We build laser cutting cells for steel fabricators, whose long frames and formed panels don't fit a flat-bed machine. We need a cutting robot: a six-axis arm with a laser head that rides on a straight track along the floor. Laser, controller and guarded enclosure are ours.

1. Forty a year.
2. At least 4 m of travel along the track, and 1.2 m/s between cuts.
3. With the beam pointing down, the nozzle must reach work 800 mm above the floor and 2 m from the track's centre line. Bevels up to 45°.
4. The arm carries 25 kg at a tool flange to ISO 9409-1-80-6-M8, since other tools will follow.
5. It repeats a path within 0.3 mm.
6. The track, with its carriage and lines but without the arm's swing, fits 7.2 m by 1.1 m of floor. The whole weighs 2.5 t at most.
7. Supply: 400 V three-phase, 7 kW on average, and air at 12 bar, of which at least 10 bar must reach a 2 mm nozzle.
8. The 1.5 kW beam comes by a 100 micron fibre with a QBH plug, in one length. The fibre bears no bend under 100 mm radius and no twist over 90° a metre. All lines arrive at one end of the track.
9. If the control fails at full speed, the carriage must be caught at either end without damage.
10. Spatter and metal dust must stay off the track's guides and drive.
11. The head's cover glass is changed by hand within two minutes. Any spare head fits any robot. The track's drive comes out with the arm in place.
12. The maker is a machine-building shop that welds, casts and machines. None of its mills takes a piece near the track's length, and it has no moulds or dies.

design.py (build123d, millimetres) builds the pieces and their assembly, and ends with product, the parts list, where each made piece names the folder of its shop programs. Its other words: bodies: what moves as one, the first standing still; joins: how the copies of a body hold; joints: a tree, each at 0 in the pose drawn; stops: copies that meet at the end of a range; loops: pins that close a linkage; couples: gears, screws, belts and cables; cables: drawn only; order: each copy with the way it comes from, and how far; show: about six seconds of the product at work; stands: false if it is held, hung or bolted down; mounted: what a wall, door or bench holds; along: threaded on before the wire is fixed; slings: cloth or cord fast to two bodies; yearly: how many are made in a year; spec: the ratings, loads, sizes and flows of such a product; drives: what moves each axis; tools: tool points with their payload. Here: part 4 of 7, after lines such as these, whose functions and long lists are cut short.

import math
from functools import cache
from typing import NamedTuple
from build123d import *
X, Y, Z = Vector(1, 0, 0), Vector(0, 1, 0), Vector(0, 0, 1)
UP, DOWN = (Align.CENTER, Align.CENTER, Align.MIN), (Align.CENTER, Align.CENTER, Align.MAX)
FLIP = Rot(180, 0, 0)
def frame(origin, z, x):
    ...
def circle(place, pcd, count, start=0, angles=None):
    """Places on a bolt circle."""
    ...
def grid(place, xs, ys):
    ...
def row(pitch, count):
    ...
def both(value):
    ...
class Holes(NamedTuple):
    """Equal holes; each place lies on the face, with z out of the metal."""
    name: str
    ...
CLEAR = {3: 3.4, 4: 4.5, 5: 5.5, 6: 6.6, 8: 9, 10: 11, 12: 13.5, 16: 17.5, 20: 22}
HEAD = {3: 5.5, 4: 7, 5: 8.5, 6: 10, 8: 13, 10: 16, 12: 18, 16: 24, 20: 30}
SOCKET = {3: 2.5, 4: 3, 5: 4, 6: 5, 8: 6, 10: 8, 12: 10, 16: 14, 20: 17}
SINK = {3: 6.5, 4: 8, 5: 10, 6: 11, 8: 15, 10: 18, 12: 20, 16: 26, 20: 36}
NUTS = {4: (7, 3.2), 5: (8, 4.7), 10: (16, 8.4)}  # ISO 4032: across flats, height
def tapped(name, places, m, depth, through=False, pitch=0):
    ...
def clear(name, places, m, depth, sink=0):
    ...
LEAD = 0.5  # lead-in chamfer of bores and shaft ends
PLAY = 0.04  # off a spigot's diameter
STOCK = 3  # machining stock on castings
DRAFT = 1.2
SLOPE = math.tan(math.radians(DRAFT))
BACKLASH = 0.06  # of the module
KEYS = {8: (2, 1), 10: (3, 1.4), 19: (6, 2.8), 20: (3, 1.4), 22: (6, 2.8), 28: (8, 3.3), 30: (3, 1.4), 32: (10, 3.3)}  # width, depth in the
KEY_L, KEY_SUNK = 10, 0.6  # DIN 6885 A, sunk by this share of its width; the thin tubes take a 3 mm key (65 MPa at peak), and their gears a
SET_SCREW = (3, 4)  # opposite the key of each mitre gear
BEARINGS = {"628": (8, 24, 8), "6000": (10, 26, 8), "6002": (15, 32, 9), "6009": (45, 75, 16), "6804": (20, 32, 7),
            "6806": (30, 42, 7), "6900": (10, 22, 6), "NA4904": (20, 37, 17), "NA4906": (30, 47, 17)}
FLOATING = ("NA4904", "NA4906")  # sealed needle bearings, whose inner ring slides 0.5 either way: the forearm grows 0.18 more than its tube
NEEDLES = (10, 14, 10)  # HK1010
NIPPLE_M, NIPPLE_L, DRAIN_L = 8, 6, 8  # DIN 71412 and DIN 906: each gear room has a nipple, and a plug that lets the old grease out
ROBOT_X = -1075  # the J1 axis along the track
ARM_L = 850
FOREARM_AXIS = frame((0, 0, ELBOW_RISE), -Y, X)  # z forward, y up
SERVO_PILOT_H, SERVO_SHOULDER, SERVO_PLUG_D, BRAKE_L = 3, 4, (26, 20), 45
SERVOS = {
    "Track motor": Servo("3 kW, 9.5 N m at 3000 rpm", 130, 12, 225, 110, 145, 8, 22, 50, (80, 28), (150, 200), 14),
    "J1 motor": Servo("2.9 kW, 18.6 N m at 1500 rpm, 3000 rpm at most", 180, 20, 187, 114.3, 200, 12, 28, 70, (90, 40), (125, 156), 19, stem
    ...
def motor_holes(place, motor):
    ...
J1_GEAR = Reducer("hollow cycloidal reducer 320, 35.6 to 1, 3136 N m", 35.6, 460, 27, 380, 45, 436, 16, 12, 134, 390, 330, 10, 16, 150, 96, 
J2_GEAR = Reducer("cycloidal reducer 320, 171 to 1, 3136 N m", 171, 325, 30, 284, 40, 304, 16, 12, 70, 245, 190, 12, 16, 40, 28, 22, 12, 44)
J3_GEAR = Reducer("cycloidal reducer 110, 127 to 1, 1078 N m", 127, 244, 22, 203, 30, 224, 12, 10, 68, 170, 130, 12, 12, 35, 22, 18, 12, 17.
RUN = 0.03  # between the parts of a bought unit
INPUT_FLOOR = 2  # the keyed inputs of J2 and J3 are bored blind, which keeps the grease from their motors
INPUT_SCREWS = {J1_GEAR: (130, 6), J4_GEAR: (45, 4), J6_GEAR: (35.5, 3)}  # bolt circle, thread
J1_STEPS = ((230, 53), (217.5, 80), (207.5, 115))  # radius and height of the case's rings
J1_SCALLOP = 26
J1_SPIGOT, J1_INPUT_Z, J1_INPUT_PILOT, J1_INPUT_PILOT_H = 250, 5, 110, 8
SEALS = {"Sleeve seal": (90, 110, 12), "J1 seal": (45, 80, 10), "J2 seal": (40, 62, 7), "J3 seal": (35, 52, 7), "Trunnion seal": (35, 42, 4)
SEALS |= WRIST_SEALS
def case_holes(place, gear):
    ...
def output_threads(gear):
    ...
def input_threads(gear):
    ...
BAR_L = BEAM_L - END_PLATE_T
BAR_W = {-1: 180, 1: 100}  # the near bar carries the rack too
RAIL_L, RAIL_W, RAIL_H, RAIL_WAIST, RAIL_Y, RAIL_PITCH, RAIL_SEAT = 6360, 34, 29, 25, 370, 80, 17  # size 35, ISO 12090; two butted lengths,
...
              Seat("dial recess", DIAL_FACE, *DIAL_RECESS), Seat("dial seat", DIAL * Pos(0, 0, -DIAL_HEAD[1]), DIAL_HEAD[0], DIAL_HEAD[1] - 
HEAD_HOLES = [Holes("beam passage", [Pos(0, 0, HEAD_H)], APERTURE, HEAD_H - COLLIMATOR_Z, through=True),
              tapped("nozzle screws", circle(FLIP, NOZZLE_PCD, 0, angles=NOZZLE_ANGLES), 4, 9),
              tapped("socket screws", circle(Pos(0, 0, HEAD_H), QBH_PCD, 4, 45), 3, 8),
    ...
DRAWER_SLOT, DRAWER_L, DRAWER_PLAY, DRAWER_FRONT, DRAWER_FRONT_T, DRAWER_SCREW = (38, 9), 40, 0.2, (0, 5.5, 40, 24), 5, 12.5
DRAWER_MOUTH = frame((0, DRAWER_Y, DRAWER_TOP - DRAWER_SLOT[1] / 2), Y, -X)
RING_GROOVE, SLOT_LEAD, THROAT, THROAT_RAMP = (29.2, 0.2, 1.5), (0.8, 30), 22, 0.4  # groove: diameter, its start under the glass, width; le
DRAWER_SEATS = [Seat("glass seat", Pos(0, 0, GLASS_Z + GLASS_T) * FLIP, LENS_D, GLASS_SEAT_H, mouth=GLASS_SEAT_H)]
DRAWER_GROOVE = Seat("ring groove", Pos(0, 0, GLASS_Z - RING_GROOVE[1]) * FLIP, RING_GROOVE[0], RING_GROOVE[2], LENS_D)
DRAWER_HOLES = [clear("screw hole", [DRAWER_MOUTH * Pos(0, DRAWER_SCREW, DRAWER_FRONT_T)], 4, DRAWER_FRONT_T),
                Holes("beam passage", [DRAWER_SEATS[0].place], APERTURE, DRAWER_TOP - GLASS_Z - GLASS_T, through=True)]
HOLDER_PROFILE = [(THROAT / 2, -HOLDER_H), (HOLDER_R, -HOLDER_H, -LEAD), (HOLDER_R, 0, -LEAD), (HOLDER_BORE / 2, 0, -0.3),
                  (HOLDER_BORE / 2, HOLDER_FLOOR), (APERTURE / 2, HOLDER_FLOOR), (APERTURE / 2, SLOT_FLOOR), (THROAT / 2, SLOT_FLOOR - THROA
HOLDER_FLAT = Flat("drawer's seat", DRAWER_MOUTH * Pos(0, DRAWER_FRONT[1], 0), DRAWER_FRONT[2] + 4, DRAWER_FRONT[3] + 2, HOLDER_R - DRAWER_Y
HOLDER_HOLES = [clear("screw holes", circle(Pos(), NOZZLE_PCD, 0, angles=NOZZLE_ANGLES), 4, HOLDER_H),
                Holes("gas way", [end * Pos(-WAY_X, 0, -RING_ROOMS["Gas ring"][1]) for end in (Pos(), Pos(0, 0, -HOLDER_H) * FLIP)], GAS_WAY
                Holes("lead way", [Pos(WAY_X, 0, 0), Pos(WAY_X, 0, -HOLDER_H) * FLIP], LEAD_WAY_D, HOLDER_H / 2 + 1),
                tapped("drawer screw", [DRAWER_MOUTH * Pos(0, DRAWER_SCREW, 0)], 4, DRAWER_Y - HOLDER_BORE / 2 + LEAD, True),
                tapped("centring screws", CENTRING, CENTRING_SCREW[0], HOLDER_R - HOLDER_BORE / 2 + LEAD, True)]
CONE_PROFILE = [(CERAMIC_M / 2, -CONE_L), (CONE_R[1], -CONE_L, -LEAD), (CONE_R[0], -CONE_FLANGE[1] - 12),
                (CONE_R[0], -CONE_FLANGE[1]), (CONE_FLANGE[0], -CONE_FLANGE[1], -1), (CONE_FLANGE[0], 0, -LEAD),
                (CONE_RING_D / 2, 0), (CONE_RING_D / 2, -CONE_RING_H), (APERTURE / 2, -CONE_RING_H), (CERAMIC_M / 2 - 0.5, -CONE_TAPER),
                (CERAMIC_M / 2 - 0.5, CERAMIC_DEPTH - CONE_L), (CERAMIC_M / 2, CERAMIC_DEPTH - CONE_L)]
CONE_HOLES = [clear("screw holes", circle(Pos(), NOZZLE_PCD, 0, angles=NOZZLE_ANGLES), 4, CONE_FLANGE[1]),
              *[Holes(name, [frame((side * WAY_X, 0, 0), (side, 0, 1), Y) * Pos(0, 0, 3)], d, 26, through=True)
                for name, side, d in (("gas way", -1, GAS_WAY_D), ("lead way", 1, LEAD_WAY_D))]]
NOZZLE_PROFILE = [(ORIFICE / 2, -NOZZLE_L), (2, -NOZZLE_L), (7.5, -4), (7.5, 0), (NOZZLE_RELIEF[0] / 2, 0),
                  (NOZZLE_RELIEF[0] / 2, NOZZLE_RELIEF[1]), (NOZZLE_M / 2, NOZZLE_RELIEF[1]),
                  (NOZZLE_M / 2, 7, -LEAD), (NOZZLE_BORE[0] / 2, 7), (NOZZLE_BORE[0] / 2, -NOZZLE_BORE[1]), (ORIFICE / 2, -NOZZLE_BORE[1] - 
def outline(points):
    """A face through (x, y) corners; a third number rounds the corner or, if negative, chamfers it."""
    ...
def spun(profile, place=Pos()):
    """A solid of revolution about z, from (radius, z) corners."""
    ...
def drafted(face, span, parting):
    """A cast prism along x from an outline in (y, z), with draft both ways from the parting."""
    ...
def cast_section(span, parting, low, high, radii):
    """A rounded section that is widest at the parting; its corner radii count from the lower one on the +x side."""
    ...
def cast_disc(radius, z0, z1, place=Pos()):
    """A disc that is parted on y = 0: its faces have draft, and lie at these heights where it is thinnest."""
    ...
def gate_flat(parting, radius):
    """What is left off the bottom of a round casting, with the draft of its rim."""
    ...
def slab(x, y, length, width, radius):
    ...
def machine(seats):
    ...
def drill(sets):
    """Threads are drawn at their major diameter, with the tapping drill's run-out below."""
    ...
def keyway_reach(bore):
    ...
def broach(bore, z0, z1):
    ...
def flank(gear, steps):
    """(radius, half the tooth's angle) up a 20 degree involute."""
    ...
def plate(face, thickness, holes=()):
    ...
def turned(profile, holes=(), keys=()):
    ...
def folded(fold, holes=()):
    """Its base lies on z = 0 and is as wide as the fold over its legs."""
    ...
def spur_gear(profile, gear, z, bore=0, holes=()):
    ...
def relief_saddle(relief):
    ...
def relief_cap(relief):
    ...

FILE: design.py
def make_cable_sleeve():
    return turned(SLEEVE_PROFILE)


# ================================================================ Turret
def barrel(place, mouth, floor, step, parting, end, cup_r, rim_r, big_r):
    """The housing round a main joint: a cup for the motor, then a wider ring for the reducer."""
    lean = lambda run: SLOPE * abs(run)
    return spun([(0, floor), (cup_r - lean(floor - mouth), floor, 8), (cup_r, mouth, 4), (rim_r, mouth, 6), (rim_r + lean(step - mouth), step, 6),
                 (big_r - lean(parting - step - 6), step + 6, 7), (big_r, parting), (big_r - lean(end - parting), end, 5), (0, end)], place)


def reducer_room(place, gear, wall, seat, skirt_d, end):
    bore, skirt = gear.body / 2 - STOCK, skirt_d / 2 - STOCK
    return spun([(0, wall), (bore, wall), (bore, seat + STOCK), (skirt, seat + STOCK), (skirt, end), (0, end)], place)


@cache
def turret_body():
    """The outside as cast, parted across the J2 axis."""
    part, r = TURRET_PART, TABLE_R
    with BuildPart() as body:
        with BuildSketch(Plane.XY.offset(-20)):  # the table, with its nose under the pylon and its tail
            Circle(r)
            add(outline([(part, TABLE_NOSE), (PYLON_TOE, TABLE_NOSE + 5, 20), (PYLON_TOE + 25, -200), (80, 200), (72, TABLE_TAIL - 4, 14), (part, TABLE_TAIL),
                         (-116, TABLE_TAIL - 1, 14), (-122, 190), (-112, -200), (PYLON_X[0], TABLE_NOSE + 1, 8)]))
        extrude(amount=TABLE_T + 40)
        runs, under = [(x, abs(x - part)) for x in (-r - 5, part, r + 5)], math.tan(math.radians(TABLE_DRAFT))
        extrude(Plane.XZ * outline([(x, under * run - TABLE_STOCK) for x, run in runs] + [(x, TABLE_T - SLOPE * run) for x, run in runs[::-1]]),
                2 * r, both=True, mode=Mode.INTERSECT)
        with BuildPart():  # the pylon, which leans forward to the shoulder
            add(drafted(outline(PYLON), (PYLON_X[0], PYLON_TOE), part))
            extrude(Plane.XZ * outline([(PYLON_TOE - 2, 36), (PYLON_X[1] - 2, 190), (PYLON_X[1] - 2, 340), (100, 340), (100, 36)]), 2 * r + 20, mode=Mode.SUBTRACT)
            for pocket in PYLON_POCKETS:
                extrude(Plane.YZ.offset(PYLON_TOE) * outline(pocket), PYLON_WEB[1] - PYLON_TOE, taper=DRAFT, mode=Mode.SUBTRACT)
                extrude(Plane.YZ.offset(PYLON_X[0]) * outline(pocket), PYLON_WEB[0] - PYLON_X[0], taper=DRAFT, mode=Mode.SUBTRACT)
            with Locations(J2_AXIS):
                Cylinder(J2_CUP_R + 8, 2 * J2_BARREL_R, mode=Mode.SUBTRACT)
        add(barrel(J2_AXIS, J2_MOUTH, J2_MOTOR_Z - STOCK, J2_STEP_Z, -part, J2_SKIRT_Z, J2_CUP_R, J2_RIM_R, J2_BARREL_R))
        add(drafted(outline(J2_LUG), J2_LUG_X, part))
        add(drafted(slab(*J2_PIP, 3), J2_PIP_X, part))
        add(drafted(slab(*J2_CLEAT, 5), J2_CLEAT_X, part))
        with BuildPart():  # the wall between pylon and motor boss, with the harness window
            add(drafted(outline(DUCT), DUCT_X, part))
            for end in DUCT_X:
                extrude(Plane.YZ.offset(part) * slab(*DUCT_WINDOW, 16), end - part, taper=-DRAFT, mode=Mode.SUBTRACT)
        lean = SLOPE * -part
        with BuildPart():  # the J1 motor's boss
            extrude(Plane.XY.offset(20) * outline([(part, J1_MOTOR_Y - BOSS_R - lean), (BOSS_R, J1_MOTOR_Y - BOSS_R + lean, BOSS_R - 4),
                                                   (BOSS_R, J1_MOTOR_Y + BOSS_R - lean, BOSS_R - 4),
                                                   (part, J1_MOTOR_Y + BOSS_R + lean), (DUCT_X[0] + 2, J1_MOTOR_Y + BOSS_R, 12),
                                                   (DUCT_X[0] + 2, J1_MOTOR_Y - BOSS_R, 12)]), J1_MOTOR_Z - 30)
        add(drafted(slab(J1_MOTOR_Y, J1_MOTOR_Z - MOTOR_PAD_T / 2 + 2, PAD_SIDE, MOTOR_PAD_T + 9, 6), (DUCT_X[0] + 1, PAD_SIDE / 2), part))
    return body.part


@cache
def turret_rooms():
    """Two cores: the gear room with its two chimneys, and the J2 reducer's room."""
    with BuildPart() as gears:
        add(spun([(0, -10), (J1_SPIGOT / 2 - STOCK, -10), (J1_SPIGOT / 2 - STOCK, GEAR_ROOM_H, 3),
                  (SLEEVE_D / 2 - STOCK, GEAR_ROOM_H), (SLEEVE_D / 2 - STOCK, TABLE_T + 2), (0, TABLE_T + 2)]))
        add(spun([(0, -10), (PINION_ROOM_D / 2, -10), (PINION_ROOM_D / 2, J1_MOTOR_Z + 8), (0, J1_MOTOR_Z + 8)], Pos(0, J1_MOTOR_Y, 0)))
    return gears.part, reducer_room(J2_AXIS, J2_GEAR, J2_WALL_Z, J2_SEAT_Z, J2_SKIRT_D, J2_SKIRT_Z)


def make_turret():
    with BuildPart() as turret:
        add(turret_body())
        add(list(turret_rooms()), mode=Mode.SUBTRACT)
        machine([*TURRET_SEATS, J1_BEARING_SEAT])
        drill(TURRET_HOLES + TURRET_TOOLING)
    return turret.part


def make_dog():
    with BuildPart() as dog:
        Box(*DOG, align=UP)
        drill(DOG_HOLES)
    return dog.part


def make_window_clamp():
    return relief_saddle(WINDOW_CLAMP)


def make_window_cap():
    return relief_cap(WINDOW_CLAMP)


def make_harness_hood():
    return folded(HOOD, HOOD_HOLES)


def make_tail_plate():
    return plate(slab(0, 0, *TAIL_PLATE, 5), TAIL_PLATE_T, TAIL_HOLES)


# ================================================================ Lower arm
def arm_face(z):
    """The inner face, which steps back in a smooth crank between the hip and the shank."""
    (z0, x0), (z1, x1) = ARM_ROWS[1:3]
    u = min(max((z - z0 + 30) / (z1 - z0 + 60), 0), 1)
    return x0 + (x1 - x0) * u * u * (3 - 2 * u)


def shank(wall, z0, z1):
    heights = [z0 + (z1 - z0) * k / 20 for k in range(21)]
    inner, outer = (10, 22) if not wall else (6, 12)
    parting = ARM_PART - 1.5 * wall
    return Solid.make_loft([(Pos(0, 0, z) * cast_section((ARM_BACK + wall, arm_face(z) - wall), parting, wall - ARM_HALF, ARM_HALF - wall,
                                                         (inner, inner, outer, outer))).outer_wire() for z in heights])


def pear(radius, toward, reach, span):
    """A joint's disc, drawn out along the arm until it is as narrow as the shank."""
    with BuildSketch() as face:
        with BuildLine():
            tip = Vector(ARM_HALF - 6, toward * reach)
            angle = math.atan2(reach, tip.X) - math.acos(radius / tip.length)
            touch = Vector(radius * math.cos(angle), toward * radius * math.sin(angle))
            ThreePointArc(touch, (0, -toward * radius), (-touch.X, touch.Y))
            Polyline((-touch.X, touch.Y), (-tip.X, tip.Y), tip, touch)
        make_face()
    face = face.sketch.face()
    with BuildPart() as disc:
        add(drafted(face if face.normal_at().Z > 0 else -face, span, ARM_PART))
        fillet([e for f in disc.faces().filter_by(Axis.X) for e in f.edges()], 5)
    return disc.part


@cache
def arm_body():
    """The outside as cast, parted across the joint axes."""
    with BuildPart() as body:
        add(shank(0, ARM_ROWS[0][0], ARM_ROWS[-1][0]))
        add(pear(HIP_R, 1, 232, HIP_X))
        gate_flat(ARM_PART, HIP_R)
        add(Pos(0, 0, ARM_L) * pear(KNUCKLE_R, -1, 140, KNUCKLE_X))
        for z, radius in ((0, HIP_POCKET_R), (ARM_L, KNUCKLE_POCKET_R)):  # pockets for the screw heads
            add(spun([(0, 0), (radius - 2, 0, 6), (radius, 70), (0, 70)], frame((ARM_WEB, 0, z), -X, Y)), mode=Mode.SUBTRACT)
        for tip, along, width in ARM_STOPS:
            extrude(tip * (Plane.YZ * slab(0, 0, width, along, 5)), tip.position.X - ARM_PART - 2, dir=-X, taper=-DRAFT)
        extrude(Plane.YZ.offset(ARM_RIB_X) * slab(*ARM_RIB, 3), ARM_RIB_X - ARM_PART - 2, dir=-X, taper=-DRAFT)
        for place in ARM_HOLES[2].places:  # bosses for the guard
            with Locations(place):
                Cone(GUARD_BOSS_D / 2 + 2, GUARD_BOSS_D / 2, 46, align=DOWN)
    return body.part


@cache
def arm_room():
    """The core of the shank, with two windows under the guard."""
    with BuildPart() as room:
        add(shank(ARM_WALL, HIP_POCKET_R + 14, ARM_L - KNUCKLE_POCKET_R - 14))
        for z in ARM_WINDOWS:
            extrude(Plane.YZ.offset(ARM_BACK) * slab(0, z, *ARM_WINDOW, 30), ARM_WALL + 8)
    return room.part


def make_lower_arm():
    with BuildPart() as arm:
        add(arm_body())
        add(arm_room(), mode=Mode.SUBTRACT)
        machine(ARM_SEATS)
        drill(ARM_HOLES + ARM_TOOLING)
    return arm.part


def make_arm_guard():
    return folded(GUARD, GUARD_HOLES)


# ================================================================ Elbow housing
def gear_case(rows, wall):
    span, low, high = (CASE_X[0] + wall, CASE_X[1] - wall), CASE_Z[0] + 2 * wall, CASE_Z[1] - wall
    return Solid.make_loft([(Plane.XZ.offset(y) * cast_section(span, ELBOW_PART, low, high - fall, radii)).outer_wire() for y, fall, radii in rows], ruled=True)

@cache
def elbow_body():
    """The outside as cast, parted across the J3 axis."""
    part = ELBOW_PART
    with BuildPart() as body:
        add(gear_case(CASE_ROWS, 0))
        ends = [(x, SLOPE * abs(x - part)) for x in (CASE_X[0] - 5, part, CASE_X[1] + 5)]
        extrude(outline([(x, -CASE_FRONT - 6 + drop) for x, drop in ends] + [(x, 6 - CASE_REAR - drop) for x, drop in ends[::-1]]), 2 * CASE_Z[1], mode=Mode.INTERSECT)
        add(barrel(J3_AXIS, J3_MOUTH, J3_MOTOR_Z - STOCK, J3_STEP_Z, -part, J3_SKIRT_Z, J3_CUP_R, J3_RIM_R, J3_BARREL_R))
        gate_flat(part, J3_BARREL_R)
        with BuildPart():  # the neck between barrel and gear case
            add(drafted(outline(NECK), NECK_X, part))
            with Locations(J3_AXIS):
                Cylinder(J3_CUP_R + 6, 2 * J3_SKIRT_Z, mode=Mode.SUBTRACT)
        add(drafted(outline(CREST), CREST_X, part))
        add(drafted(outline(J3_LUG), J3_LUG_X, part))
        for side, end in zip(both(1), J3_RANGE):
            wedge = outline([(side * y, *rest) for y, *rest in J3_WEDGE])
            add(drafted(Rot(0, 0, end + side * J3_WEDGE_LEAD) * wedge, J3_WEDGE_X, part))
        extrude(Plane.YZ.offset(HOSE_PAD_X) * slab(*HOSE_PAD, 12), CASE_X[0] + 4 - HOSE_PAD_X, taper=-DRAFT)
        extrude(Plane.YZ.offset(CASE_X[1] - 4) * slab(*SIDE_PAD, 8), SIDE_PAD_X - CASE_X[1] + 4, taper=DRAFT)
        extrude(Plane.YZ.offset(CANOPY_X) * slab(*CANOPY_PAD, 4), CANOPY_X - CASE_X[1] + 4, dir=-X, taper=-DRAFT)
    return body.part


@cache
def elbow_rooms():
    """Two cores: the wrist gears' room and the J3 reducer's."""
    with BuildPart() as gears:
        add(gear_case(CASE_ROOM, CASE_WALL))
        with Locations(FOREARM_AXIS * Pos(0, 0, CASE_FRONT + 8)):
            Cylinder(FOREARM_PILOT / 2 - STOCK, 50, align=DOWN)
        with BuildPart():
            extrude(Plane.YZ.offset(NECK_X[0] + CASE_WALL + 2) * outline(SUMP), NECK_X[1] - NECK_X[0] - 2 * CASE_WALL - 2)
            with Locations(J3_AXIS):
                Cylinder(SUMP_R, 2 * J3_SKIRT_Z, mode=Mode.SUBTRACT)
    return gears.part, reducer_room(J3_AXIS, J3_GEAR, J3_WALL_Z, J3_SEAT_Z, J3_SKIRT_D, J3_SKIRT_Z)


def make_elbow_housing():
    with BuildPart() as housing:
        add(elbow_body())
        add(list(elbow_rooms()), mode=Mode.SUBTRACT)
        machine(ELBOW_SEATS)
        drill(ELBOW_HOLES + ELBOW_TOOLING)
    return housing.part


def make_socket_plate():
    return folded(SOCKET_PLATE, SOCKET_PLATE_HOLES)


def make_socket_guard():
    half, height = SOCKET_GUARD[0] / 2, SOCKET_GUARD[1]
    return plate(outline([(-half, 0), (half, 0), (half, height, 5), (-half, height, 5)]), SOCKET_GUARD_T)


def make_canopy():
    return folded(CANOPY, CANOPY_HOLES)


def make_hose_arm():
    return plate(outline(HOSE_ARM), HOSE_ARM_T, HOSE_ARM_HOLES)


def make_spacer_tube():
    d, bore, length = SPACER
    with BuildSketch() as section:
        Circle(d / 2)
        Circle(bore / 2, mode=Mode.SUBTRACT)
    return plate(section.sketch, length)


def wrist_wheel(axis):
    return spur_gear(wheel_profile(axis), WRIST_GEARS[axis][0], 0, WHEEL_HUBS[axis][2])


def wrist_pinion(axis):
    return spur_gear(pinion_profile(axis), WRIST_GEARS[axis][1], WRIST_GEARS[axis][3] - 1 - CASE_REAR, SERVOS["Wrist motor"].shaft)


def make_j4_wheel():
    return wrist_wheel(4)


def make_j5_wheel():
    return wrist_wheel(5)


def make_j6_wheel():
    return wrist_wheel(6)


def make_j4_idler():
    return spur_gear(J4_IDLER_PROFILE, J4_IDLER, 0)


def make_idler_post():
    return turned(IDLER_POST_PROFILE, IDLER_POST_HOLES)


def make_shaft_cap():
    return turned(SHAFT_CAP_PROFILE)


def make_j4_pinion():
    return wrist_pinion(4)


def make_j5_pinion():
    return wrist_pinion(5)


def make_j6_pinion():
    return wrist_pinion(6)


# ================================================================ Forearm
@cache
def forearm_body():
    """The outside as cast, parted along its axis."""
    with BuildPart() as body:
        add(spun([(0, FLANGE_FRONT), *FOREARM_SKIN, (COLLAR_R, J4_SEAT_Z), (0, J4_SEAT_Z)]))
        extrude(Plane.XZ.offset(-PAD_TOP) * slab(*FOREARM_PAD, 5), 10, taper=-3 * DRAFT)
        for radius, z0, z1 in ((BEARING_BOSS_R + STOCK, BOSS_Z, CASE_FRONT), (FOREARM_PILOT / 2 + STOCK, CASE_FRONT - 8, CASE_FRONT),
                               (FOREARM_FLANGE_R + 2, CASE_FRONT, FLANGE_FRONT), (COLLAR_R, J4_SEAT_Z - 8, J4_SEAT_Z)):
            add(cast_disc(radius, z0 - 2, z1 + 2))
    return body.part


def forearm_room():
    (x, y), (width, height, _) = IDLER_OFFSET, POST_BOSS
    with BuildPart() as room:
        add(spun([(0, FOREARM_ROOM[0][1]), *FOREARM_ROOM, (0, FOREARM_ROOM[-1][1])]))
        extrude(Plane.XY.offset(J4_IDLER_Z + POST_ROOT) * slab(x, y + (height - width) / 2, *POST_BOSS), POST_SHANK[1], mode=Mode.SUBTRACT)
    return room.part


def make_forearm():
    with BuildPart() as forearm:
        add(forearm_body())
        add(forearm_room(), mode=Mode.SUBTRACT)
        add(spun(FOREARM_PROFILE), mode=Mode.INTERSECT)
        drill(FOREARM_HOLES)
    return forearm.part


def make_j4_tube():
    return turned(J4_TUBE_PROFILE, keys=SHAFT_KEYS["J4 tube"])


def make_j5_tube():
    return turned(J5_TUBE_PROFILE, keys=SHAFT_KEYS["J5 tube"])


def make_j6_shaft():
    return turned(J6_SHAFT_PROFILE, keys=SHAFT_KEYS["J6 shaft"])


def make_input_hub():
    with BuildPart() as hub:
        add(spun(HUB_PROFILE))
        broach(30, -HUB_L, 0)
        drill(HUB_HOLES)
    return hub.part


def make_wrist_adapter():
    return turned(ADAPTER_PROFILE, ADAPTER_HOLES)


# ================================================================ Wrist
@cache
def wrist_body():
    """The outside as cast, parted in the plane of its axes."""
    front, (x0, x1) = WRIST_REAR + WRIST_FLANGE_T, RING_X
    with BuildPart() as body:
        add(cast_disc(WRIST_FLANGE_R, WRIST_REAR - 2, front + 2))
        add(spun([(0, front), (NECK_R + 11, front), (NECK_R, front + 8, 10), (NECK_R - 1, -BELT_SPAN - 42, 60), (CROSS_R - 2, -BELT_SPAN - 5), (0, -BELT_SPAN - 5)]))
        add(cast_disc(CROSS_R, CROSS_X[0] - 3, CROSS_X[1] + 3, CROSS * NEAR))
        add(cast_disc(RING_R, x0 - 2, x1 + 2, NEAR))
        with BuildPart():  # the cradle; its front is cast full, with draft
            extrude(FAR * outline([*CRADLE, (CRADLE[-1][0] + 2, 0), *[(x, -y, *r) for x, y, *r in CRADLE[::-1]]]), -CROSS_X[0], dir=-X)
            add(cast_disc(BELT_SPAN, -CRADLE_X[1], -CRADLE_X[0], FAR), mode=Mode.INTERSECT)
    return body.part


def make_wrist_housing():
    with BuildPart() as housing:
        add(wrist_body())
        machine(WRIST_SEATS)
        with BuildSketch(Plane(WRIST_BACK.place)):
            Circle(WRIST_BACK.d / 2)
            Circle(WRIST_BACK.cored / 2, mode=Mode.SUBTRACT)
        extrude(amount=WRIST_BACK.height, mode=Mode.SUBTRACT)
        drill(WRIST_HOLES)
    return housing.part


def side_outline():
    lean = (SIDE_R[0] - SIDE_R[1]) / BELT_SPAN
    touch = [Vector(x - r * lean, r * math.sqrt(1 - lean ** 2)) for x, r in zip((0, -BELT_SPAN), SIDE_R)]
    below = [Vector(p.X, -p.Y) for p in touch]
    return Face(Wire([Edge.make_three_point_arc(below[0], (SIDE_R[0], 0), touch[0]), Edge.make_line(*touch),
                      Edge.make_three_point_arc(touch[1], (-BELT_SPAN - SIDE_R[1], 0), below[1]), Edge.make_line(below[1], below[0])]))


def belt_tray(bottom, floor, top):
    with BuildPart() as tray:
        extrude(Pos(0, 0, bottom) * side_outline(), top - bottom, dir=Z)
        with BuildSketch(Plane.XY.offset(floor)), Locations((-BELT_SPAN / 2, 0)):
            SlotCenterToCenter(BELT_SPAN, BELT_ROOM)
        extrude(amount=top - floor, mode=Mode.SUBTRACT)
    return tray.part


def make_side_arm():
    """The fork's second arm: it carries the trunnion's bearing, the J6 cross shaft and the J6 belt."""
    with BuildPart() as arm:
        add(belt_tray(CROSS_X[1], SIDE_FLOOR, SIDE_TOP))
        r = NECK_BORE / 2 - PLAY / 2
        nose, step = SPIGOT_NOSE[0], SPIGOT_Z + SPIGOT_NOSE[1]
        add(spun([(0, SPIGOT_Z), (nose, SPIGOT_Z), (nose, step), (r, step, -LEAD), (r, CROSS_X[1]), (0, CROSS_X[1])], Pos(-BELT_SPAN, 0, 0)))
        machine(SIDE_SEATS)
        drill(SIDE_HOLES)
    return arm.part


def make_belt_case():
    with BuildPart() as case:
        add(belt_tray(-CROSS_X[0], BELT_CASE_FLOOR, BELT_CASE_TOP))
        machine(BELT_CASE_SEATS)
        drill(BELT_CASE_HOLES)
    return case.part


def make_belt_cover():
    with BuildSketch() as blank:
        add(side_outline())
        with Locations([(x - BELT_SPAN, y + math.copysign(SINK[4], y)) for x in CASE_SCREWS[0] for y in CASE_SCREWS[1]]):
            SlotCenterToCenter(2 * SINK[4], SINK[4], rotation=90, mode=Mode.SUBTRACT)
    return plate(blank.sketch, BELT_COVER_T, BELT_COVER_HOLES)


def make_eccentric():
    return turned(ECCENTRIC_PROFILE, ECCENTRIC_HOLES)


def make_j5_cross_shaft():
    return turned(J5_CROSS_PROFILE, J5_CROSS_HOLES, SHAFT_KEYS["J5 cross shaft"])


def make_j6_cross_shaft():
    return turned(J6_CROSS_PROFILE, J6_CROSS_HOLES, SHAFT_KEYS["J6 cross shaft"])


@cache
def tilt_body():
    """The outside as cast, parted in the plane of J5 and J6."""
    (x0, x1), (rim_r, rim_x) = DRUM_X, TILT_RIM
    with BuildPart() as body:
        add(cast_disc(rim_r, x0 - 2, rim_x, NEAR))
        add(cast_disc(TILT_R, x0, x1 + 2, NEAR))
        add(spun([(0, 25), (NOSE_R - 16, 44), (NOSE_R, NOSE_Z, 20), (NOSE_R, J6_SEAT_Z), (0, J6_SEAT_Z)]))
        add(cast_disc(NOSE_R, J6_SEAT_Z - 8, J6_SEAT_Z + 2))
    return body.part


def make_tilt_body():
    with BuildPart() as body:
        add(tilt_body())
        machine(TILT_SEATS)
        drill(TILT_HOLES + TILT_TOOLING)
    return body.part


def make_trunnion_lid():
    return turned(LID_PROFILE, LID_HOLES)


def make_j6_stub():
    return turned(STUB_PROFILE, STUB_HOLES, SHAFT_KEYS["J6 stub"])


def make_tool_flange():
    return turned(TOOL_PROFILE, TOOL_HOLES)


# ================================================================ Cutting head
def mount_plate():
    return Pos(0, 0, MOUNT_DISC_T) * slab(0, HEAD_MID, 2 * HEAD_R, HEAD_H, 3)

def make_head_mount():
    with BuildPart() as mount:
        add(spun(MOUNT_PROFILE))
        extrude(mount_plate(), MOUNT_PLATE_T)
        drill(MOUNT_HOLES)
    return mount.part


def make_head_box():
    with BuildPart() as box:
        extrude(slab(0, (HEAD_Y[0] + HEAD_BOX_TOP) / 2, 2 * HEAD_R, HEAD_BOX_TOP - HEAD_Y[0], 3), HEAD_BOX_L)
        with Locations((0, HEAD_Y[1], HEAD_STEP_L)):
            Box(2 * HEAD_R, HEAD_BOX_TOP, HEAD_BOX_L, align=(Align.CENTER, Align.MIN, Align.MIN), mode=Mode.SUBTRACT)
        extrude(Pos(0, 0, HEAD_BACK) * slab(0, HEAD_MID, *HEAD_POCKET), HEAD_BOX_L, mode=Mode.SUBTRACT)
        drill(HEAD_BOX_HOLES)
        with BuildSketch(Plane(DOWEL_SLOT_MOUTH)):
            SlotOverall(*DOWEL_SLOT)
        extrude(amount=-HEAD_BACK, mode=Mode.SUBTRACT)
        chamfer(box.edges(Select.LAST).group_by(Axis.Z)[0], LEAD)
    return box.part


def head_tongue():
    return Plane.XZ.offset(-TONGUE_Y) * slab(0, HEAD_H / 2, HEAD_POCKET[0] - 0.2, HEAD_POCKET[1] - 0.2, HEAD_POCKET[2])


def make_head_body():
    """The optics' tube, with a tongue that closes the box."""
    with BuildPart() as body:
        with BuildSketch():
            Circle(HEAD_R)
            Rectangle(2 * HEAD_R, HEAD_R, align=(Align.CENTER, Align.MIN))
            split(bisect_by=Plane.XZ.offset(-TONGUE_Y), keep=Keep.TOP)
        extrude(amount=HEAD_H)
        extrude(head_tongue(), -TONGUE_L)
        machine(HEAD_SEATS)
        drill(HEAD_HOLES + GAS_WAY)
    return body.part


def make_sensor_board():
    return plate(slab(0, 0, *SENSOR, BOARD_CORNER), BOARD_T, [Holes("screw holes", grid(Pos(0, 0, BOARD_T), *SENSOR_SCREWS), 3.2, BOARD_T, through=True)])


def make_lens_holder():
    with BuildPart() as holder:
        add(spun(HOLDER_PROFILE))
        machine([HOLDER_FLAT])
        with BuildSketch(Plane(DRAWER_MOUTH)):
            SlotOverall(*DRAWER_SLOT)
        extrude(amount=-DRAWER_L, mode=Mode.SUBTRACT)
        width, angle = SLOT_LEAD
        with BuildSketch(Plane(DRAWER_MOUTH)):
            SlotOverall(*(size + 2 * width for size in DRAWER_SLOT))
        extrude(amount=-width / math.tan(math.radians(angle)), taper=angle, mode=Mode.SUBTRACT)
        drill(HOLDER_HOLES)
    return holder.part


def drawer_section():
    """The glass ring lifts it to the top of its slot."""
    with BuildSketch(Plane(DRAWER_MOUTH), mode=Mode.PRIVATE) as section, Locations((0, DRAWER_PLAY / 2)):
        SlotOverall(*(size - DRAWER_PLAY for size in DRAWER_SLOT))
    return section.sketch.face()


def make_glass_drawer():
    with BuildPart() as drawer:
        extrude(DRAWER_MOUTH * slab(*DRAWER_FRONT, 3), DRAWER_FRONT_T)
        extrude(drawer_section(), DRAWER_PLAY - DRAWER_L)
        machine([*DRAWER_SEATS, DRAWER_GROOVE])
        drill(DRAWER_HOLES)
    return drawer.part


def make_lens_cell():
    return turned(CELL_PROFILE)


def dial_slot():
    """It lies off the middle, and points to the ticks."""
    length, width, depth = DIAL_SLOT
    with BuildSketch(Plane.XY.offset(-depth), mode=Mode.PRIVATE) as slot, Locations((width, 0)):
        SlotOverall(length, width)
    return slot.sketch.face()


def make_focus_dial():
    with BuildPart() as dial:
        add(spun(DIAL_PROFILE))
        extrude(dial_slot(), DIAL_SLOT[2], mode=Mode.SUBTRACT)
        drill(DIAL_HOLES)
    return dial.part


def make_nozzle_cone():
    return turned(CONE_PROFILE, CONE_HOLES)


def make_nozzle():
    return turned(NOZZLE_PROFILE)


# ================================================================ Bought parts
def socketed(profile, flats, depth):
    """A turned piece with a hexagon socket in its top."""
    with BuildPart() as piece:
        add(spun(profile))
        with BuildSketch(Plane.XY.offset(profile[-1][1])):
            RegularPolygon(flats / 2, 6, major_radius=False)
        extrude(amount=-depth, mode=Mode.SUBTRACT)
    return piece.part


@cache
def make_screw(m, length):
    return socketed([(0, -length), (m / 2, -length, -0.07 * m), (m / 2, 0), (HEAD[m] / 2, 0), (HEAD[m] / 2, m, -0.1 * m), (0, m)], SOCKET[m], 0.55 * m)


def headless(m, length):
    """A set screw or a screw plug, whose taper is left out"""
    return socketed([(0, -length), (m / 2, -length, -0.1 * m), (m / 2, 0), (0, 0)], m / 2, m / 2)


def set_screw_place(bore, z, sunk=0):
    """Opposite the key: on the hub's outside or, if sunk, on the screw's top."""
    return frame((-bore / 2 - sunk, 0, z), -X, Z)


def set_screw_thread(bore, hub, z):
    return [tapped("set screw", [set_screw_place(hub, z)], SET_SCREW[0], (hub - bore) / 2 + LEAD, True)]


def ring(bore, od, z0, z1):
    return turned([(bore / 2, z0), (od / 2, z0), (od / 2, z1), (bore / 2, z1)])


def fitting(profile, flats, height, holes=()):
    """A turned fitting with a hexagon that stands on z = 0."""
    with BuildPart() as piece:
        with BuildSketch():
            RegularPolygon(flats / 2, 6, major_radius=False)
            if profile[0][0]:
                Circle(profile[0][0], mode=Mode.SUBTRACT)
        extrude(amount=height)
        add(spun(profile))
        drill(holes)
    return piece.part


def make_nut(m):
    flats, height = NUTS[m]
    return fitting([(m / 2, 0), (flats / 2, 0), (flats / 2, height), (m / 2, height)], flats, height)


def make_pinion_screw():
    m, length = END_SCREW
    return socketed([(0, -length), (m / 2, -length, -0.1 * m), (m / 2, m / 2 - END_HEAD_R), (END_HEAD_R, 0), (0, 0)], 8, 4.3)


def make_earth_terminal():
    hole, od, t, start, barrel, length = TERMINAL
    with BuildPart() as terminal:
        with BuildSketch():
            Circle(od / 2)
            Rectangle(start + t, barrel - t, align=(Align.MIN, Align.CENTER))
            Circle(hole / 2, mode=Mode.SUBTRACT)
        extrude(amount=t)
        add(frame((start, 0, barrel / 2 + 0.1), X, Y) * ring(barrel - 2 * t, barrel, 0, length))
    return terminal.part


def feather(d, z0, z1):
    """The key that a unit's shaft is sold with."""
    with BuildSketch(Plane.YZ) as key, Locations((0, (z0 + z1) / 2)):
        SlotOverall(z1 - z0, KEYS[d][0], rotation=90)
    extrude(key.sketch, keyway_reach(d) - 0.2)


def make_key(width):
    with BuildPart() as key:
        with BuildSketch():
            SlotOverall(KEY_L, width)
        extrude(amount=width)
    return key.part


def make_dowel(d, length):
    return turned([(0, 0), (d / 2, 0, -0.1 * d), (d / 2, length, -0.1 * d), (0, length)])


def bearing_parting(name):
    bore, od, _ = BEARINGS[name]
    return round(bore + 0.32 * (od - bore), 1)


def ball_track(name, gap):
    """Where the rings meet; balls are drawn as a ridge on the inner one, needles as part of the outer one"""
    bore, od, width = BEARINGS[name]
    r = bearing_parting(name) / 2 + gap
    if name in FLOATING:
        return [(r, 0), (r, width)]
    return [(r, 0), (r, 0.3 * width), (r + (od - bore) / 16, width / 2), (r, 0.7 * width), (r, width)]


def make_inner_ring(name):
    bore, _, width = BEARINGS[name]
    return turned([(bore / 2, width), (bore / 2, 0), *ball_track(name, 0)])


def make_outer_ring(name):
    _, od, width = BEARINGS[name]
    return turned([(od / 2, width), (od / 2, 0), *ball_track(name, RUN)])


def make_steady_bush():
    return turned(BUSH_PROFILE)


def make_roller_hub():
    return ring(ROLLER[0], ECCENTRIC_COLLAR[0] + 1, 0, ROLLER[2])


def make_belt_roller():
    return ring(ECCENTRIC_COLLAR[0] + 1 + 2 * RUN, ROLLER[1], 0, ROLLER[2])


def make_shim(mitre):
    return ring(mitre.bore + 0.1, mitre.shim[0], mitre.back, mitre.back + mitre.shim[1])


def make_washer(bore, od, thickness):
    return ring(bore, od, 0, thickness)


def make_pulley_spacer():
    """It is slit, and passes the key."""
    with BuildPart() as spacer:
        add(ring(10.2, PULLEY_NOSE[0], -CROSS_X[0], BELT_CASE_FLOOR))
        Box(PULLEY_NOSE[0], KEYS[10][0] + 0.4, BELT_CASE_FLOOR, align=(Align.MIN, Align.CENTER, Align.MIN), mode=Mode.SUBTRACT)
    return spacer.part


def make_needle_cup():
    bore, od, length = NEEDLES
    return turned([(bore / 2 + 0.3, 0), (od / 2, 0, -0.3), (od / 2, length, -0.3), (bore / 2 + 0.3, length), (bore / 2 + 0.3, length - 0.5),
                   (od / 2 - 0.5, length - 0.5), (od / 2 - 0.5, 0.5), (bore / 2 + 0.3, 0.5)])


def make_needle_cage():
    bore, od, length = NEEDLES
    return ring(bore, od - 1 - 2 * RUN, 0.6, length - 0.6)


def make_seal(name):
    bore, od, w = SEALS[name]
    r, out, wall = bore / 2, od / 2, min((od - bore) / 6, 2.5)
    return turned([(r + 0.6 * wall, 0), (out, 0, -0.6), (out, w, -0.6), (out - wall, w), (out - wall, 2), (r + wall, 2), (r + wall, w - 0.4), (r + 0.6 * wall, w - 0.4), (r, 0.72 * w)])


def rotor_profile(servo, gap):
    """Shaft, magnets, brake disc and encoder disc; with a gap, the room that they turn in."""
    r, back, wide = servo.shaft / 2 + gap, -servo.length, 10 * gap
    discs = ((back - 14, back - 11, servo.cap[0] / 4), (back + 18, back + 26, 0.3 * servo.side), (back + BRAKE_L + 10, -servo.flange - 14, servo.side / 4))
    points = [p for z0, z1, out in discs for p in ((r, z0 - gap), (out + wide, z0 - gap), (out + wide, z1 + gap), (r, z1 + gap))]
    return [(0, points[0][1]), *points[1:-1], (r + 3, points[-1][1]), (r + 3, SERVO_SHOULDER), (r, SERVO_SHOULDER), (r, servo.reach, -LEAD), (0, servo.reach)]


def plug_place(servo, behind):
    return Pos(servo.body / 2, 0, -behind) * Rot(0, 0, -servo.stem[1]) * frame((0, 0, 0), X, Y)


@cache
def servo_shell(name):
    servo = SERVOS[name]
    (cap_d, cap_l), stem, back, flute = servo.cap, servo.stem[0], -servo.length, HEAD[servo.screw] / 2 + 2
    corner = servo.pcd / 2 * math.sqrt(0.5) - flute + servo.side / 2
    with BuildPart() as shell:
        with BuildSketch():
            Rectangle(servo.side, servo.side)
            Circle(servo.pcd / 2 + 1.5 * servo.screw, mode=Mode.INTERSECT)
        extrude(amount=-servo.flange)
        with BuildSketch():
            Rectangle(servo.body, servo.body)
            with PolarLocations(0, 4):
                add(slab(corner, corner, servo.side, servo.side, flute), mode=Mode.SUBTRACT)
        extrude(amount=back)
        Cylinder(servo.pilot / 2, SERVO_PILOT_H, align=UP)
        end = back - cap_l
        tail = [(0, end - servo.tail), (5, end - servo.tail), (7, end - 0.55 * servo.tail), (16, end - 0.4 * servo.tail), (16, end)] if servo.tail else [(0, end)]
        add(spun([*tail, (cap_d / 2, end, 5), (cap_d / 2, back), (0, back)]))
        for z, d in zip(servo.plugs, SERVO_PLUG_D):
            add(spun([(0, -10), (d / 2, -10), (d / 2, 0.3 * stem), (d / 2 - 2, 0.3 * stem), (d / 2 - 2, 0.4 * stem),
                      (d / 2, 0.4 * stem), (d / 2, 0.8 * stem), (7, stem), (0, stem)], plug_place(servo, z)))
        add(spun(rotor_profile(servo, RUN)), mode=Mode.SUBTRACT)
        drill([clear("screw holes", circle(Pos(), servo.pcd, 4, 45), servo.screw, servo.flange)])
    return shell.part


def servo_part(name, z0, z1):
    with BuildPart() as piece:
        add(servo_shell(name))
        with Locations((0, 0, z0)):
            Box(2 * SERVOS[name].side, 2 * SERVOS[name].side, z1 - z0, align=UP, mode=Mode.INTERSECT)
    return piece.part


def make_stator(name):
    return servo_part(name, BRAKE_L - SERVOS[name].length, SERVO_PILOT_H)


def make_brake(name):
    return servo_part(name, -SERVOS[name].length, BRAKE_L - SERVOS[name].length)


def make_encoder(name):
    return servo_part(name, -2 * SERVOS[name].length, -SERVOS[name].length)


def make_rotor(name):
    servo = SERVOS[name]
    with BuildPart() as rotor:
        add(spun(rotor_profile(servo, 0)))
        feather(servo.shaft, 12, servo.reach - 3)
        drill(ROTOR_THREADS.get(name, ()))
    return rotor.part


def output_core(gear, gap):
    """The output inside the case, with the collar of its main bearing; with a gap, its room."""
    neck, floor, top = min((gear.out_d - PLAY) / 2, gear.body / 2 - 10) + gap, 14 - gear.depth, gear.out_z - gear.proud
    return [(neck, floor - gap), (neck, -gap), (neck + 4, -gap), (neck + 4, top / 2 + gap), (neck, top / 2 + gap), (neck, top + 0.5 * (not gap))]


def input_core(gear, gap):
    """The input's disc, which runs between the case's floor and the output."""
    hub, disc = gear.hub / 2 + gap, gear.hub / 4 + gear.body / 4.5 + gap
    return [(hub, 6 - gear.depth - gap), (disc, 6 - gear.depth - gap), (disc, 14 - gear.depth - RUN), (hub, 14 - gear.depth - RUN)]


def make_reducer_case(gear):
    r, top = gear.body / 2, gear.out_z - gear.proud
    steps = J1_STEPS if gear is J1_GEAR else ((gear.od / 2, gear.flange), (r, top))
    rings = [p for (out, z1), z0 in zip(steps, (0, *(z for _, z in steps))) for p in ((out, z0), (out, z1, -LEAD))]
    inside = input_core(gear, RUN)[:3] + output_core(gear, RUN)
    with BuildPart() as case:
        add(spun([(gear.hub / 2 + RUN, -gear.depth), (r - PLAY / 2, -gear.depth, -LEAD), (r - PLAY / 2, 0), *rings, *inside[::-1]]))
        pocket = (J1_SCALLOP, top - gear.flange) if gear is J1_GEAR else ()
        drill([Holes("screw holes", case_holes(Pos(0, 0, gear.flange), gear), CLEAR[gear.screw], gear.flange, through=True, sink=pocket)])
    return case.part


def make_reducer_output(gear):
    hub, r, core = gear.hub / 2 + RUN, (gear.out_d - PLAY) / 2, output_core(gear, 0)
    rim = [(r, core[-1][1])] * (r > core[-1][0]) + [(r, gear.out_z, -LEAD)]
    if gear is J1_GEAR:
        face = [((J1_SPIGOT - PLAY) / 2, gear.out_z), ((J1_SPIGOT - PLAY) / 2, gear.out_z + 3, -LEAD), (hub, gear.out_z + 3)]
    else:
        face = [(hub, gear.out_z)] if gear in INPUT_SCREWS else [(0, gear.out_z), (0, gear.out_z - 5), (hub, gear.out_z - 5)]
    return turned([(hub, core[0][1]), *core, *rim, *face], output_threads(gear))


def make_reducer_input(gear):
    hub, bore, back = gear.hub / 2, gear.bore / 2, -gear.depth - gear.tail
    tail = [(hub, back, -LEAD)] if bore else [(END_R, back, -LEAD), (END_R, -gear.depth), (hub, -gear.depth)]
    end = gear.out_z + (J1_INPUT_Z if gear is J1_GEAR else -6)
    pilot = [(J1_INPUT_PILOT / 2, end), (J1_INPUT_PILOT / 2, end + J1_INPUT_PILOT_H, -LEAD), (bore, end + J1_INPUT_PILOT_H)] if gear is J1_GEAR else [(bore, end)]
    keyed = bore and gear not in INPUT_SCREWS
    front = [(0, end), (0, INPUT_FLOOR), (bore, INPUT_FLOOR)] if keyed else pilot
    with BuildPart() as piece:
        add(spun([(bore, back), *tail, *input_core(gear, 0), (hub, end), *front]))
        if not gear.bore:
            feather(10, back + PULLEY_KEY - KEY_L / 2, back + PULLEY_KEY + KEY_L / 2)
        elif keyed:
            broach(gear.bore, back, INPUT_FLOOR)
        drill(input_threads(gear))
    return piece.part


def make_sealing_cap():
    bore, height, wall = SEALING_CAP
    r = (bore + CAP_OVERSIZE) / 2
    return turned([(0, 0), (r, 0, 2 * wall), (r, height), (r - wall, height), (r - wall, wall, wall), (0, wall)])


GEARBOX_THREADS = [tapped("motor screws", motor_holes(TRACK_MOTOR, "Track motor"), SERVOS["Track motor"].screw, GEARBOX_ADAPTER, True),
                   tapped("draw screw", [frame((0, -GEARBOX_SIDE / 2, DRAW_SCREW_Z), -Y, X)], 8, 16, True)]
SHAFT_END = PINION_Z + END_GAP - CARRIAGE_TOP
END_THREADS = [tapped("end screw", [Pos(0, 0, SHAFT_END) * FLIP], END_SCREW[0], 28, True)]  # DIN 332


def gearbox_output(gap):
    low, shoulder = SHAFT_END, PINION_Z + PINION.face - CARRIAGE_TOP
    return spun([(0, low), (GEARBOX_SHAFT / 2, low, -LEAD), (GEARBOX_SHAFT / 2, shoulder), (20 + gap, shoulder),
                 (20 + gap, 60 - gap), (45 + gap, 60 - gap), (45 + gap, 80 + gap), (0, 80 + gap)])


def gearbox_input(gap):
    end = GEARBOX_REACH - 21 + gap
    return spun([(0, 4), (17 + gap, 4), (17 + gap, 70 - gap), (21 + gap, 70 - gap), (21 + gap, end), (0, end)])


def make_gearbox_case():
    motor = SERVOS["Track motor"]
    with BuildPart() as case:
        extrude(slab(0, 0, *GEARBOX_FOOT[:2], 6), GEARBOX_FOOT[2])
        extrude(slab(0, 0, GEARBOX_SIDE, GEARBOX_SIDE, 12), GEARBOX_H)
        Cylinder(GEARBOX_PILOT / 2, CARRIAGE_T, align=DOWN)
        with Locations(TRACK_MOTOR):
            Box(motor.side, motor.side, GEARBOX_ADAPTER, align=UP)
            Cylinder(GEARBOX_NECK / 2, GEARBOX_REACH - GEARBOX_SIDE / 2, align=UP)
            Cylinder(motor.pilot / 2, SERVO_PILOT_H + 1, align=UP, mode=Mode.SUBTRACT)
            add(gearbox_input(RUN), mode=Mode.SUBTRACT)
        add(gearbox_output(RUN), mode=Mode.SUBTRACT)
        drill([clear("foot screws", grid(Pos(0, 0, GEARBOX_FOOT[2]), *GEARBOX_HOLES), GEARBOX_SCREW, GEARBOX_FOOT[2]), *GEARBOX_THREADS])
    return case.part


def make_gearbox_output():
    with BuildPart() as shaft:
        add(gearbox_output(0))
        feather(GEARBOX_SHAFT, PINION_Z - CARRIAGE_TOP + 2, PINION_Z - CARRIAGE_TOP + PINION.face - 2)
        drill(END_THREADS)
    return shaft.part


def make_gearbox_input():
    motor = SERVOS["Track motor"]
    with BuildPart() as sleeve:
        add(gearbox_input(0))
        Cylinder(motor.shaft / 2, motor.reach + 2, align=UP, mode=Mode.SUBTRACT)
        broach(motor.shaft, 0, motor.reach + 2)
    return sleeve.part


def make_mitre(mitre):
    """A 45 degree bevel gear on the z axis; its teeth lie a quarter of a pitch off the keyway, so that two mesh key to key."""
    gear, c = mitre.gear, math.sqrt(0.5)
    inner, virtual = 1 - gear.face * c / gear.pitch_r, gear._replace(teeth=gear.teeth / c)
    heel = lambda height, k=1: (k * (gear.pitch_r + height * gear.module * c), k * (gear.pitch_r - height * gear.module * c))
    side = [(r * math.cos(math.pi / virtual.teeth - a) - virtual.pitch_r, r * math.sin(math.pi / virtual.teeth - a)) for r, a in flank(virtual, 2)]
    side.append((side[-1][0] + gear.module / 2, side[-1][1] + gear.module / 4))
    gap = [Vector(gear.pitch_r + v * c, u, gear.pitch_r - v * c) for v, u in side + [(v, -u) for v, u in side[::-1]]]
    with BuildPart() as piece:
        add(spun([(mitre.bore / 2, heel(-2, inner)[1]), heel(-2, inner), heel(1, inner), heel(1), heel(-2),
                  (mitre.hub_d / 2, heel(-2)[1]), (mitre.hub_d / 2, mitre.back, -0.3), (mitre.bore / 2, mitre.back)]))
        with PolarLocations(0, gear.teeth, -90 / gear.teeth):
            add(Solid.make_loft([Wire.make_polygon([p * k for p in gap]) for k in (inner - 0.03, 1.03)], ruled=True), mode=Mode.SUBTRACT)
        broach(mitre.bore, 0, mitre.back)
        drill(set_screw_thread(mitre.bore, mitre.hub_d, mitre.screw))
    return piece.part


def make_pulley():
    (flange_d, flange_t), (groove_w, groove_h), r = PULLEY_FLANGE, PULLEY_GROOVE, PULLEY_R - BELT_LAND
    (nose_d, nose), recess = PULLEY_NOSE, PULLEY_RECESS / 2
    low, high = nose + flange_t, PULLEY_L - flange_t
    with BuildPart() as pulley:
        add(spun([(5, 0), (nose_d / 2, 0), (nose_d / 2, nose), (flange_d / 2, nose), (flange_d / 2, low), (r, low),
                  (r, high), (flange_d / 2, high), (flange_d / 2, PULLEY_L), (recess, PULLEY_L), (recess, PULLEY_GRIP), (5, PULLEY_GRIP)]))
        with BuildSketch(Plane.XY.offset(low)), PolarLocations(r, PULLEY_TEETH, 180 / PULLEY_TEETH):
            SlotOverall(2 * groove_h, groove_w)
        extrude(amount=high - low, mode=Mode.SUBTRACT)
        broach(10, 0, PULLEY_L)
    return pulley.part


def belt_line(h):
    """The line h outside the pitch line: from under the pulley at the origin, round the other pulley and under the roller."""
    r, roller = PULLEY_R + h, ROLLER_R - h
    lean = Vector(math.sin(BELT_LEAN), math.cos(BELT_LEAN))
    leaves, meets = lean * r, Vector(BELT_SPAN / 2, ROLLER_Y) - lean * roller
    mirrored = lambda p: (BELT_SPAN - p.X, p.Y)
    with BuildLine() as line:
        Line((0, -r), (BELT_SPAN, -r))
        ThreePointArc((BELT_SPAN, -r), (BELT_SPAN + r, 0), mirrored(leaves))
        Line(mirrored(leaves), mirrored(meets))
        ThreePointArc(mirrored(meets), (BELT_SPAN / 2, ROLLER_Y - roller), meets)
        Line(meets, leaves)
        ThreePointArc(leaves, (-r, 0), (0, -r))
    return Wire(line.edges())


def make_belt():
    pitch_line, back = belt_line(0), Face(belt_line(BELT_BACK))
    tooth = [(-u, depth) for u, depth in BELT_TOOTH] + list(BELT_TOOTH[::-1])
    spots = [((k + 0.5 + u / BELT_PITCH) / BELT_TEETH, BELT_LAND + depth) for k in range(BELT_TEETH) for u, depth in tooth]
    inside = [tuple(pitch_line @ s + Z.cross(pitch_line % s) * depth)[:2] for s, depth in spots]
    with BuildPart() as belt:
        with BuildSketch():
            add(back)
            add(outline(inside), mode=Mode.SUBTRACT)
        extrude(amount=BELT_W / 2, both=True)
    return belt.part

def rail_section(gap):
    w, waist = RAIL_W / 2 + gap, RAIL_WAIST / 2 + gap
    half = [(w, 0), (w, 7), (waist, 11), (waist, 17), (w, 21), (w, RAIL_H - 3 + gap), (w - 3, RAIL_H + gap)]
    return Plane.YZ * outline(half + [(-y, z) for y, z in half[::-1]])


def make_rail():
    with BuildPart() as rail:
        extrude(rail_section(0), RAIL_L / 2, both=True)
        drill([clear("screw holes", grid(Pos(0, 0, RAIL_SEAT), RAIL_XS, [0]), 8, RAIL_SEAT, RAIL_H - RAIL_SEAT)])
    return rail.part


BLOCK_THREADS = [tapped("carriage screws", grid(Pos(0, 0, BLOCK_H), *BLOCK_HOLES), 10, BLOCK_FLANGE, True),
                 tapped("grease port", [BLOCK_PORT], NIPPLE_M, DRAIN_L, True, 1)]


def make_runner_block():
    with BuildPart() as block:
        with Locations((0, 0, BLOCK_H)):
            Box(BLOCK_L, BLOCK_BODY, BLOCK_H - BLOCK_GAP, align=DOWN)
            Box(BLOCK_L, BLOCK_W, BLOCK_FLANGE, align=DOWN)
        chamfer(block.edges().filter_by(Axis.X).group_by(Axis.Z)[-1], 1)
        extrude(Plane.YZ * slab(0, (BLOCK_H + BLOCK_GAP) / 2 - 1, BLOCK_BODY - 2, BLOCK_H - BLOCK_GAP - 2, 3), BLOCK_CAPS / 2, both=True)
        extrude(rail_section(RUN), BLOCK_L, both=True, mode=Mode.SUBTRACT)
        drill(BLOCK_THREADS)
    return block.part


def make_rack():
    """Its pitch line lies on x; it ends in the middle of a gap."""
    m, lean, teeth = PINION.module, math.tan(math.radians(20)), RACK_LENGTHS * RACK_TEETH
    half, end = RACK_PITCH / 4 - BACKLASH * m / 2, teeth * RACK_PITCH / 2
    tooth = [(s * (half - h * m * lean), h * m) for s, h in ((-1, -1.25), (-1, 1), (1, 1), (1, -1.25))]
    edge = [(x + u, v) for x in row(RACK_PITCH, teeth) for u, v in tooth]
    return plate(Face(Wire.make_polygon([(end, m - RACK_SIDE), (end, edge[0][1]), *edge[::-1], (-end, edge[0][1]), (-end, m - RACK_SIDE)])), RACK_SIDE, RACK_HOLES)


def make_felt_wheel():
    bore, (_, _, face) = FELT_BORE / 2 + PLAY, FELT_WHEEL
    return spur_gear([(bore, 0), (FELT_WHEEL.tip_r, 0), (FELT_WHEEL.tip_r, face), (bore, face)], FELT_WHEEL, 0)


def make_felt_axle():
    """It hangs from z = 0; the oil runs down its bore and out through a cross hole."""
    low, r = CARRIAGE_Z - PINION_Z, FELT_BORE / 2
    high, middle = low - FELT_WHEEL.face - LEAD, low - FELT_WHEEL.face / 2
    return fitting([(0, -10), (5, -10, -LEAD), (5, high), (r, high), (r, low), (15, low), (15, low + 2), (0, low + 2)], 17, high,
                   [Holes("oil way", [Pos(0, 0, -10) * FLIP], 4, middle + 12, through=True), Holes("outlet", [frame((r, 0, middle), X, Y)], 2, 2 * r, through=True)])


def bellows_length(end):
    return BAR_L - end * (ROBOT_X + CARRIAGE_X[end > 0]) - 2 * BELLOWS_FRAME


def arch(side, inset, wall, roof):
    w, h = BAR_W[side] / 2 - inset, BELLOWS_H - inset
    return outline([(w, 0), (w, h), (-w, h), (-w, 0), (wall - w, 0), (wall - w, h - roof), (w - wall, h - roof), (w - wall, 0)])


def frame_threads(side):
    """One frame serves the end plate and the carriage, on either side of it."""
    spans = {BAR_W[side] / 2 - 20, *(abs(y - abs(bar_y(side))) for y in FRAME_SCREW_Y)}
    return [tapped("frame screws", grid(Pos(0, END_SCREW_Z - BELLOWS_Z, BELLOWS_FRAME), sorted(u for span in spans for u in both(span)), [0]), 5, BELLOWS_FRAME, True)]


def make_bellows_frame(side):
    return plate(arch(side, 0, BELLOWS_DEPTH + BELLOWS_WALL, BELLOWS_H / 2), BELLOWS_FRAME, frame_threads(side))


def make_bellows(side, end):
    step = bellows_length(end) / (2 * BELLOWS_FOLDS)
    pleats = [Pos(0, 0, k * step) * arch(side, BELLOWS_DEPTH * (k % 2), BELLOWS_WALL, BELLOWS_WALL).outer_wire() for k in range(2 * BELLOWS_FOLDS + 1)]
    return Part([Solid.make_loft(pleats, ruled=True)])


def chain_link(span, hinges, inner):
    """Two side plates along x, half as thick round each hinge: an inner link has the pins, an outer link their bores."""
    cheek, relief = (CHAIN_SIDE - CHAIN_PLAY) / 2, CHAIN_H / 2 * math.sin(math.radians(CHAIN_SWING))
    start, end = (x - side * relief * (x in hinges) for x, side in zip(span, both(1)))
    outside = Plane.XZ.offset(CHAIN_W / 2)
    with BuildPart() as link:
        with BuildSketch(outside):
            with Locations(((start + end) / 2, 0)):
                Rectangle(end - start, CHAIN_H)
            with Locations([(x, 0) for x in hinges]):
                Circle(CHAIN_H / 2 + CHAIN_PLAY, mode=Mode.SUBTRACT)
        extrude(amount=-CHAIN_SIDE)
        with BuildSketch(outside.offset((cheek - CHAIN_SIDE) * inner)):
            with Locations((sum(span) / 2, 0)):
                Rectangle(span[1] - span[0], CHAIN_H)
            with Locations([(x, 0) for x in hinges]):
                Circle(CHAIN_H / 2)
        extrude(amount=-cheek)
        with BuildSketch(outside):  # the stops inside the hinges are left out
            with Locations([(x, 0) for x in hinges]):
                Circle(CHAIN_PIN / 2 if inner else (CHAIN_PIN + CHAIN_PLAY) / 2)
        extrude(amount=-CHAIN_SIDE, mode=Mode.ADD if inner else Mode.SUBTRACT)
        mirror(about=Plane.XZ)
    return link.part
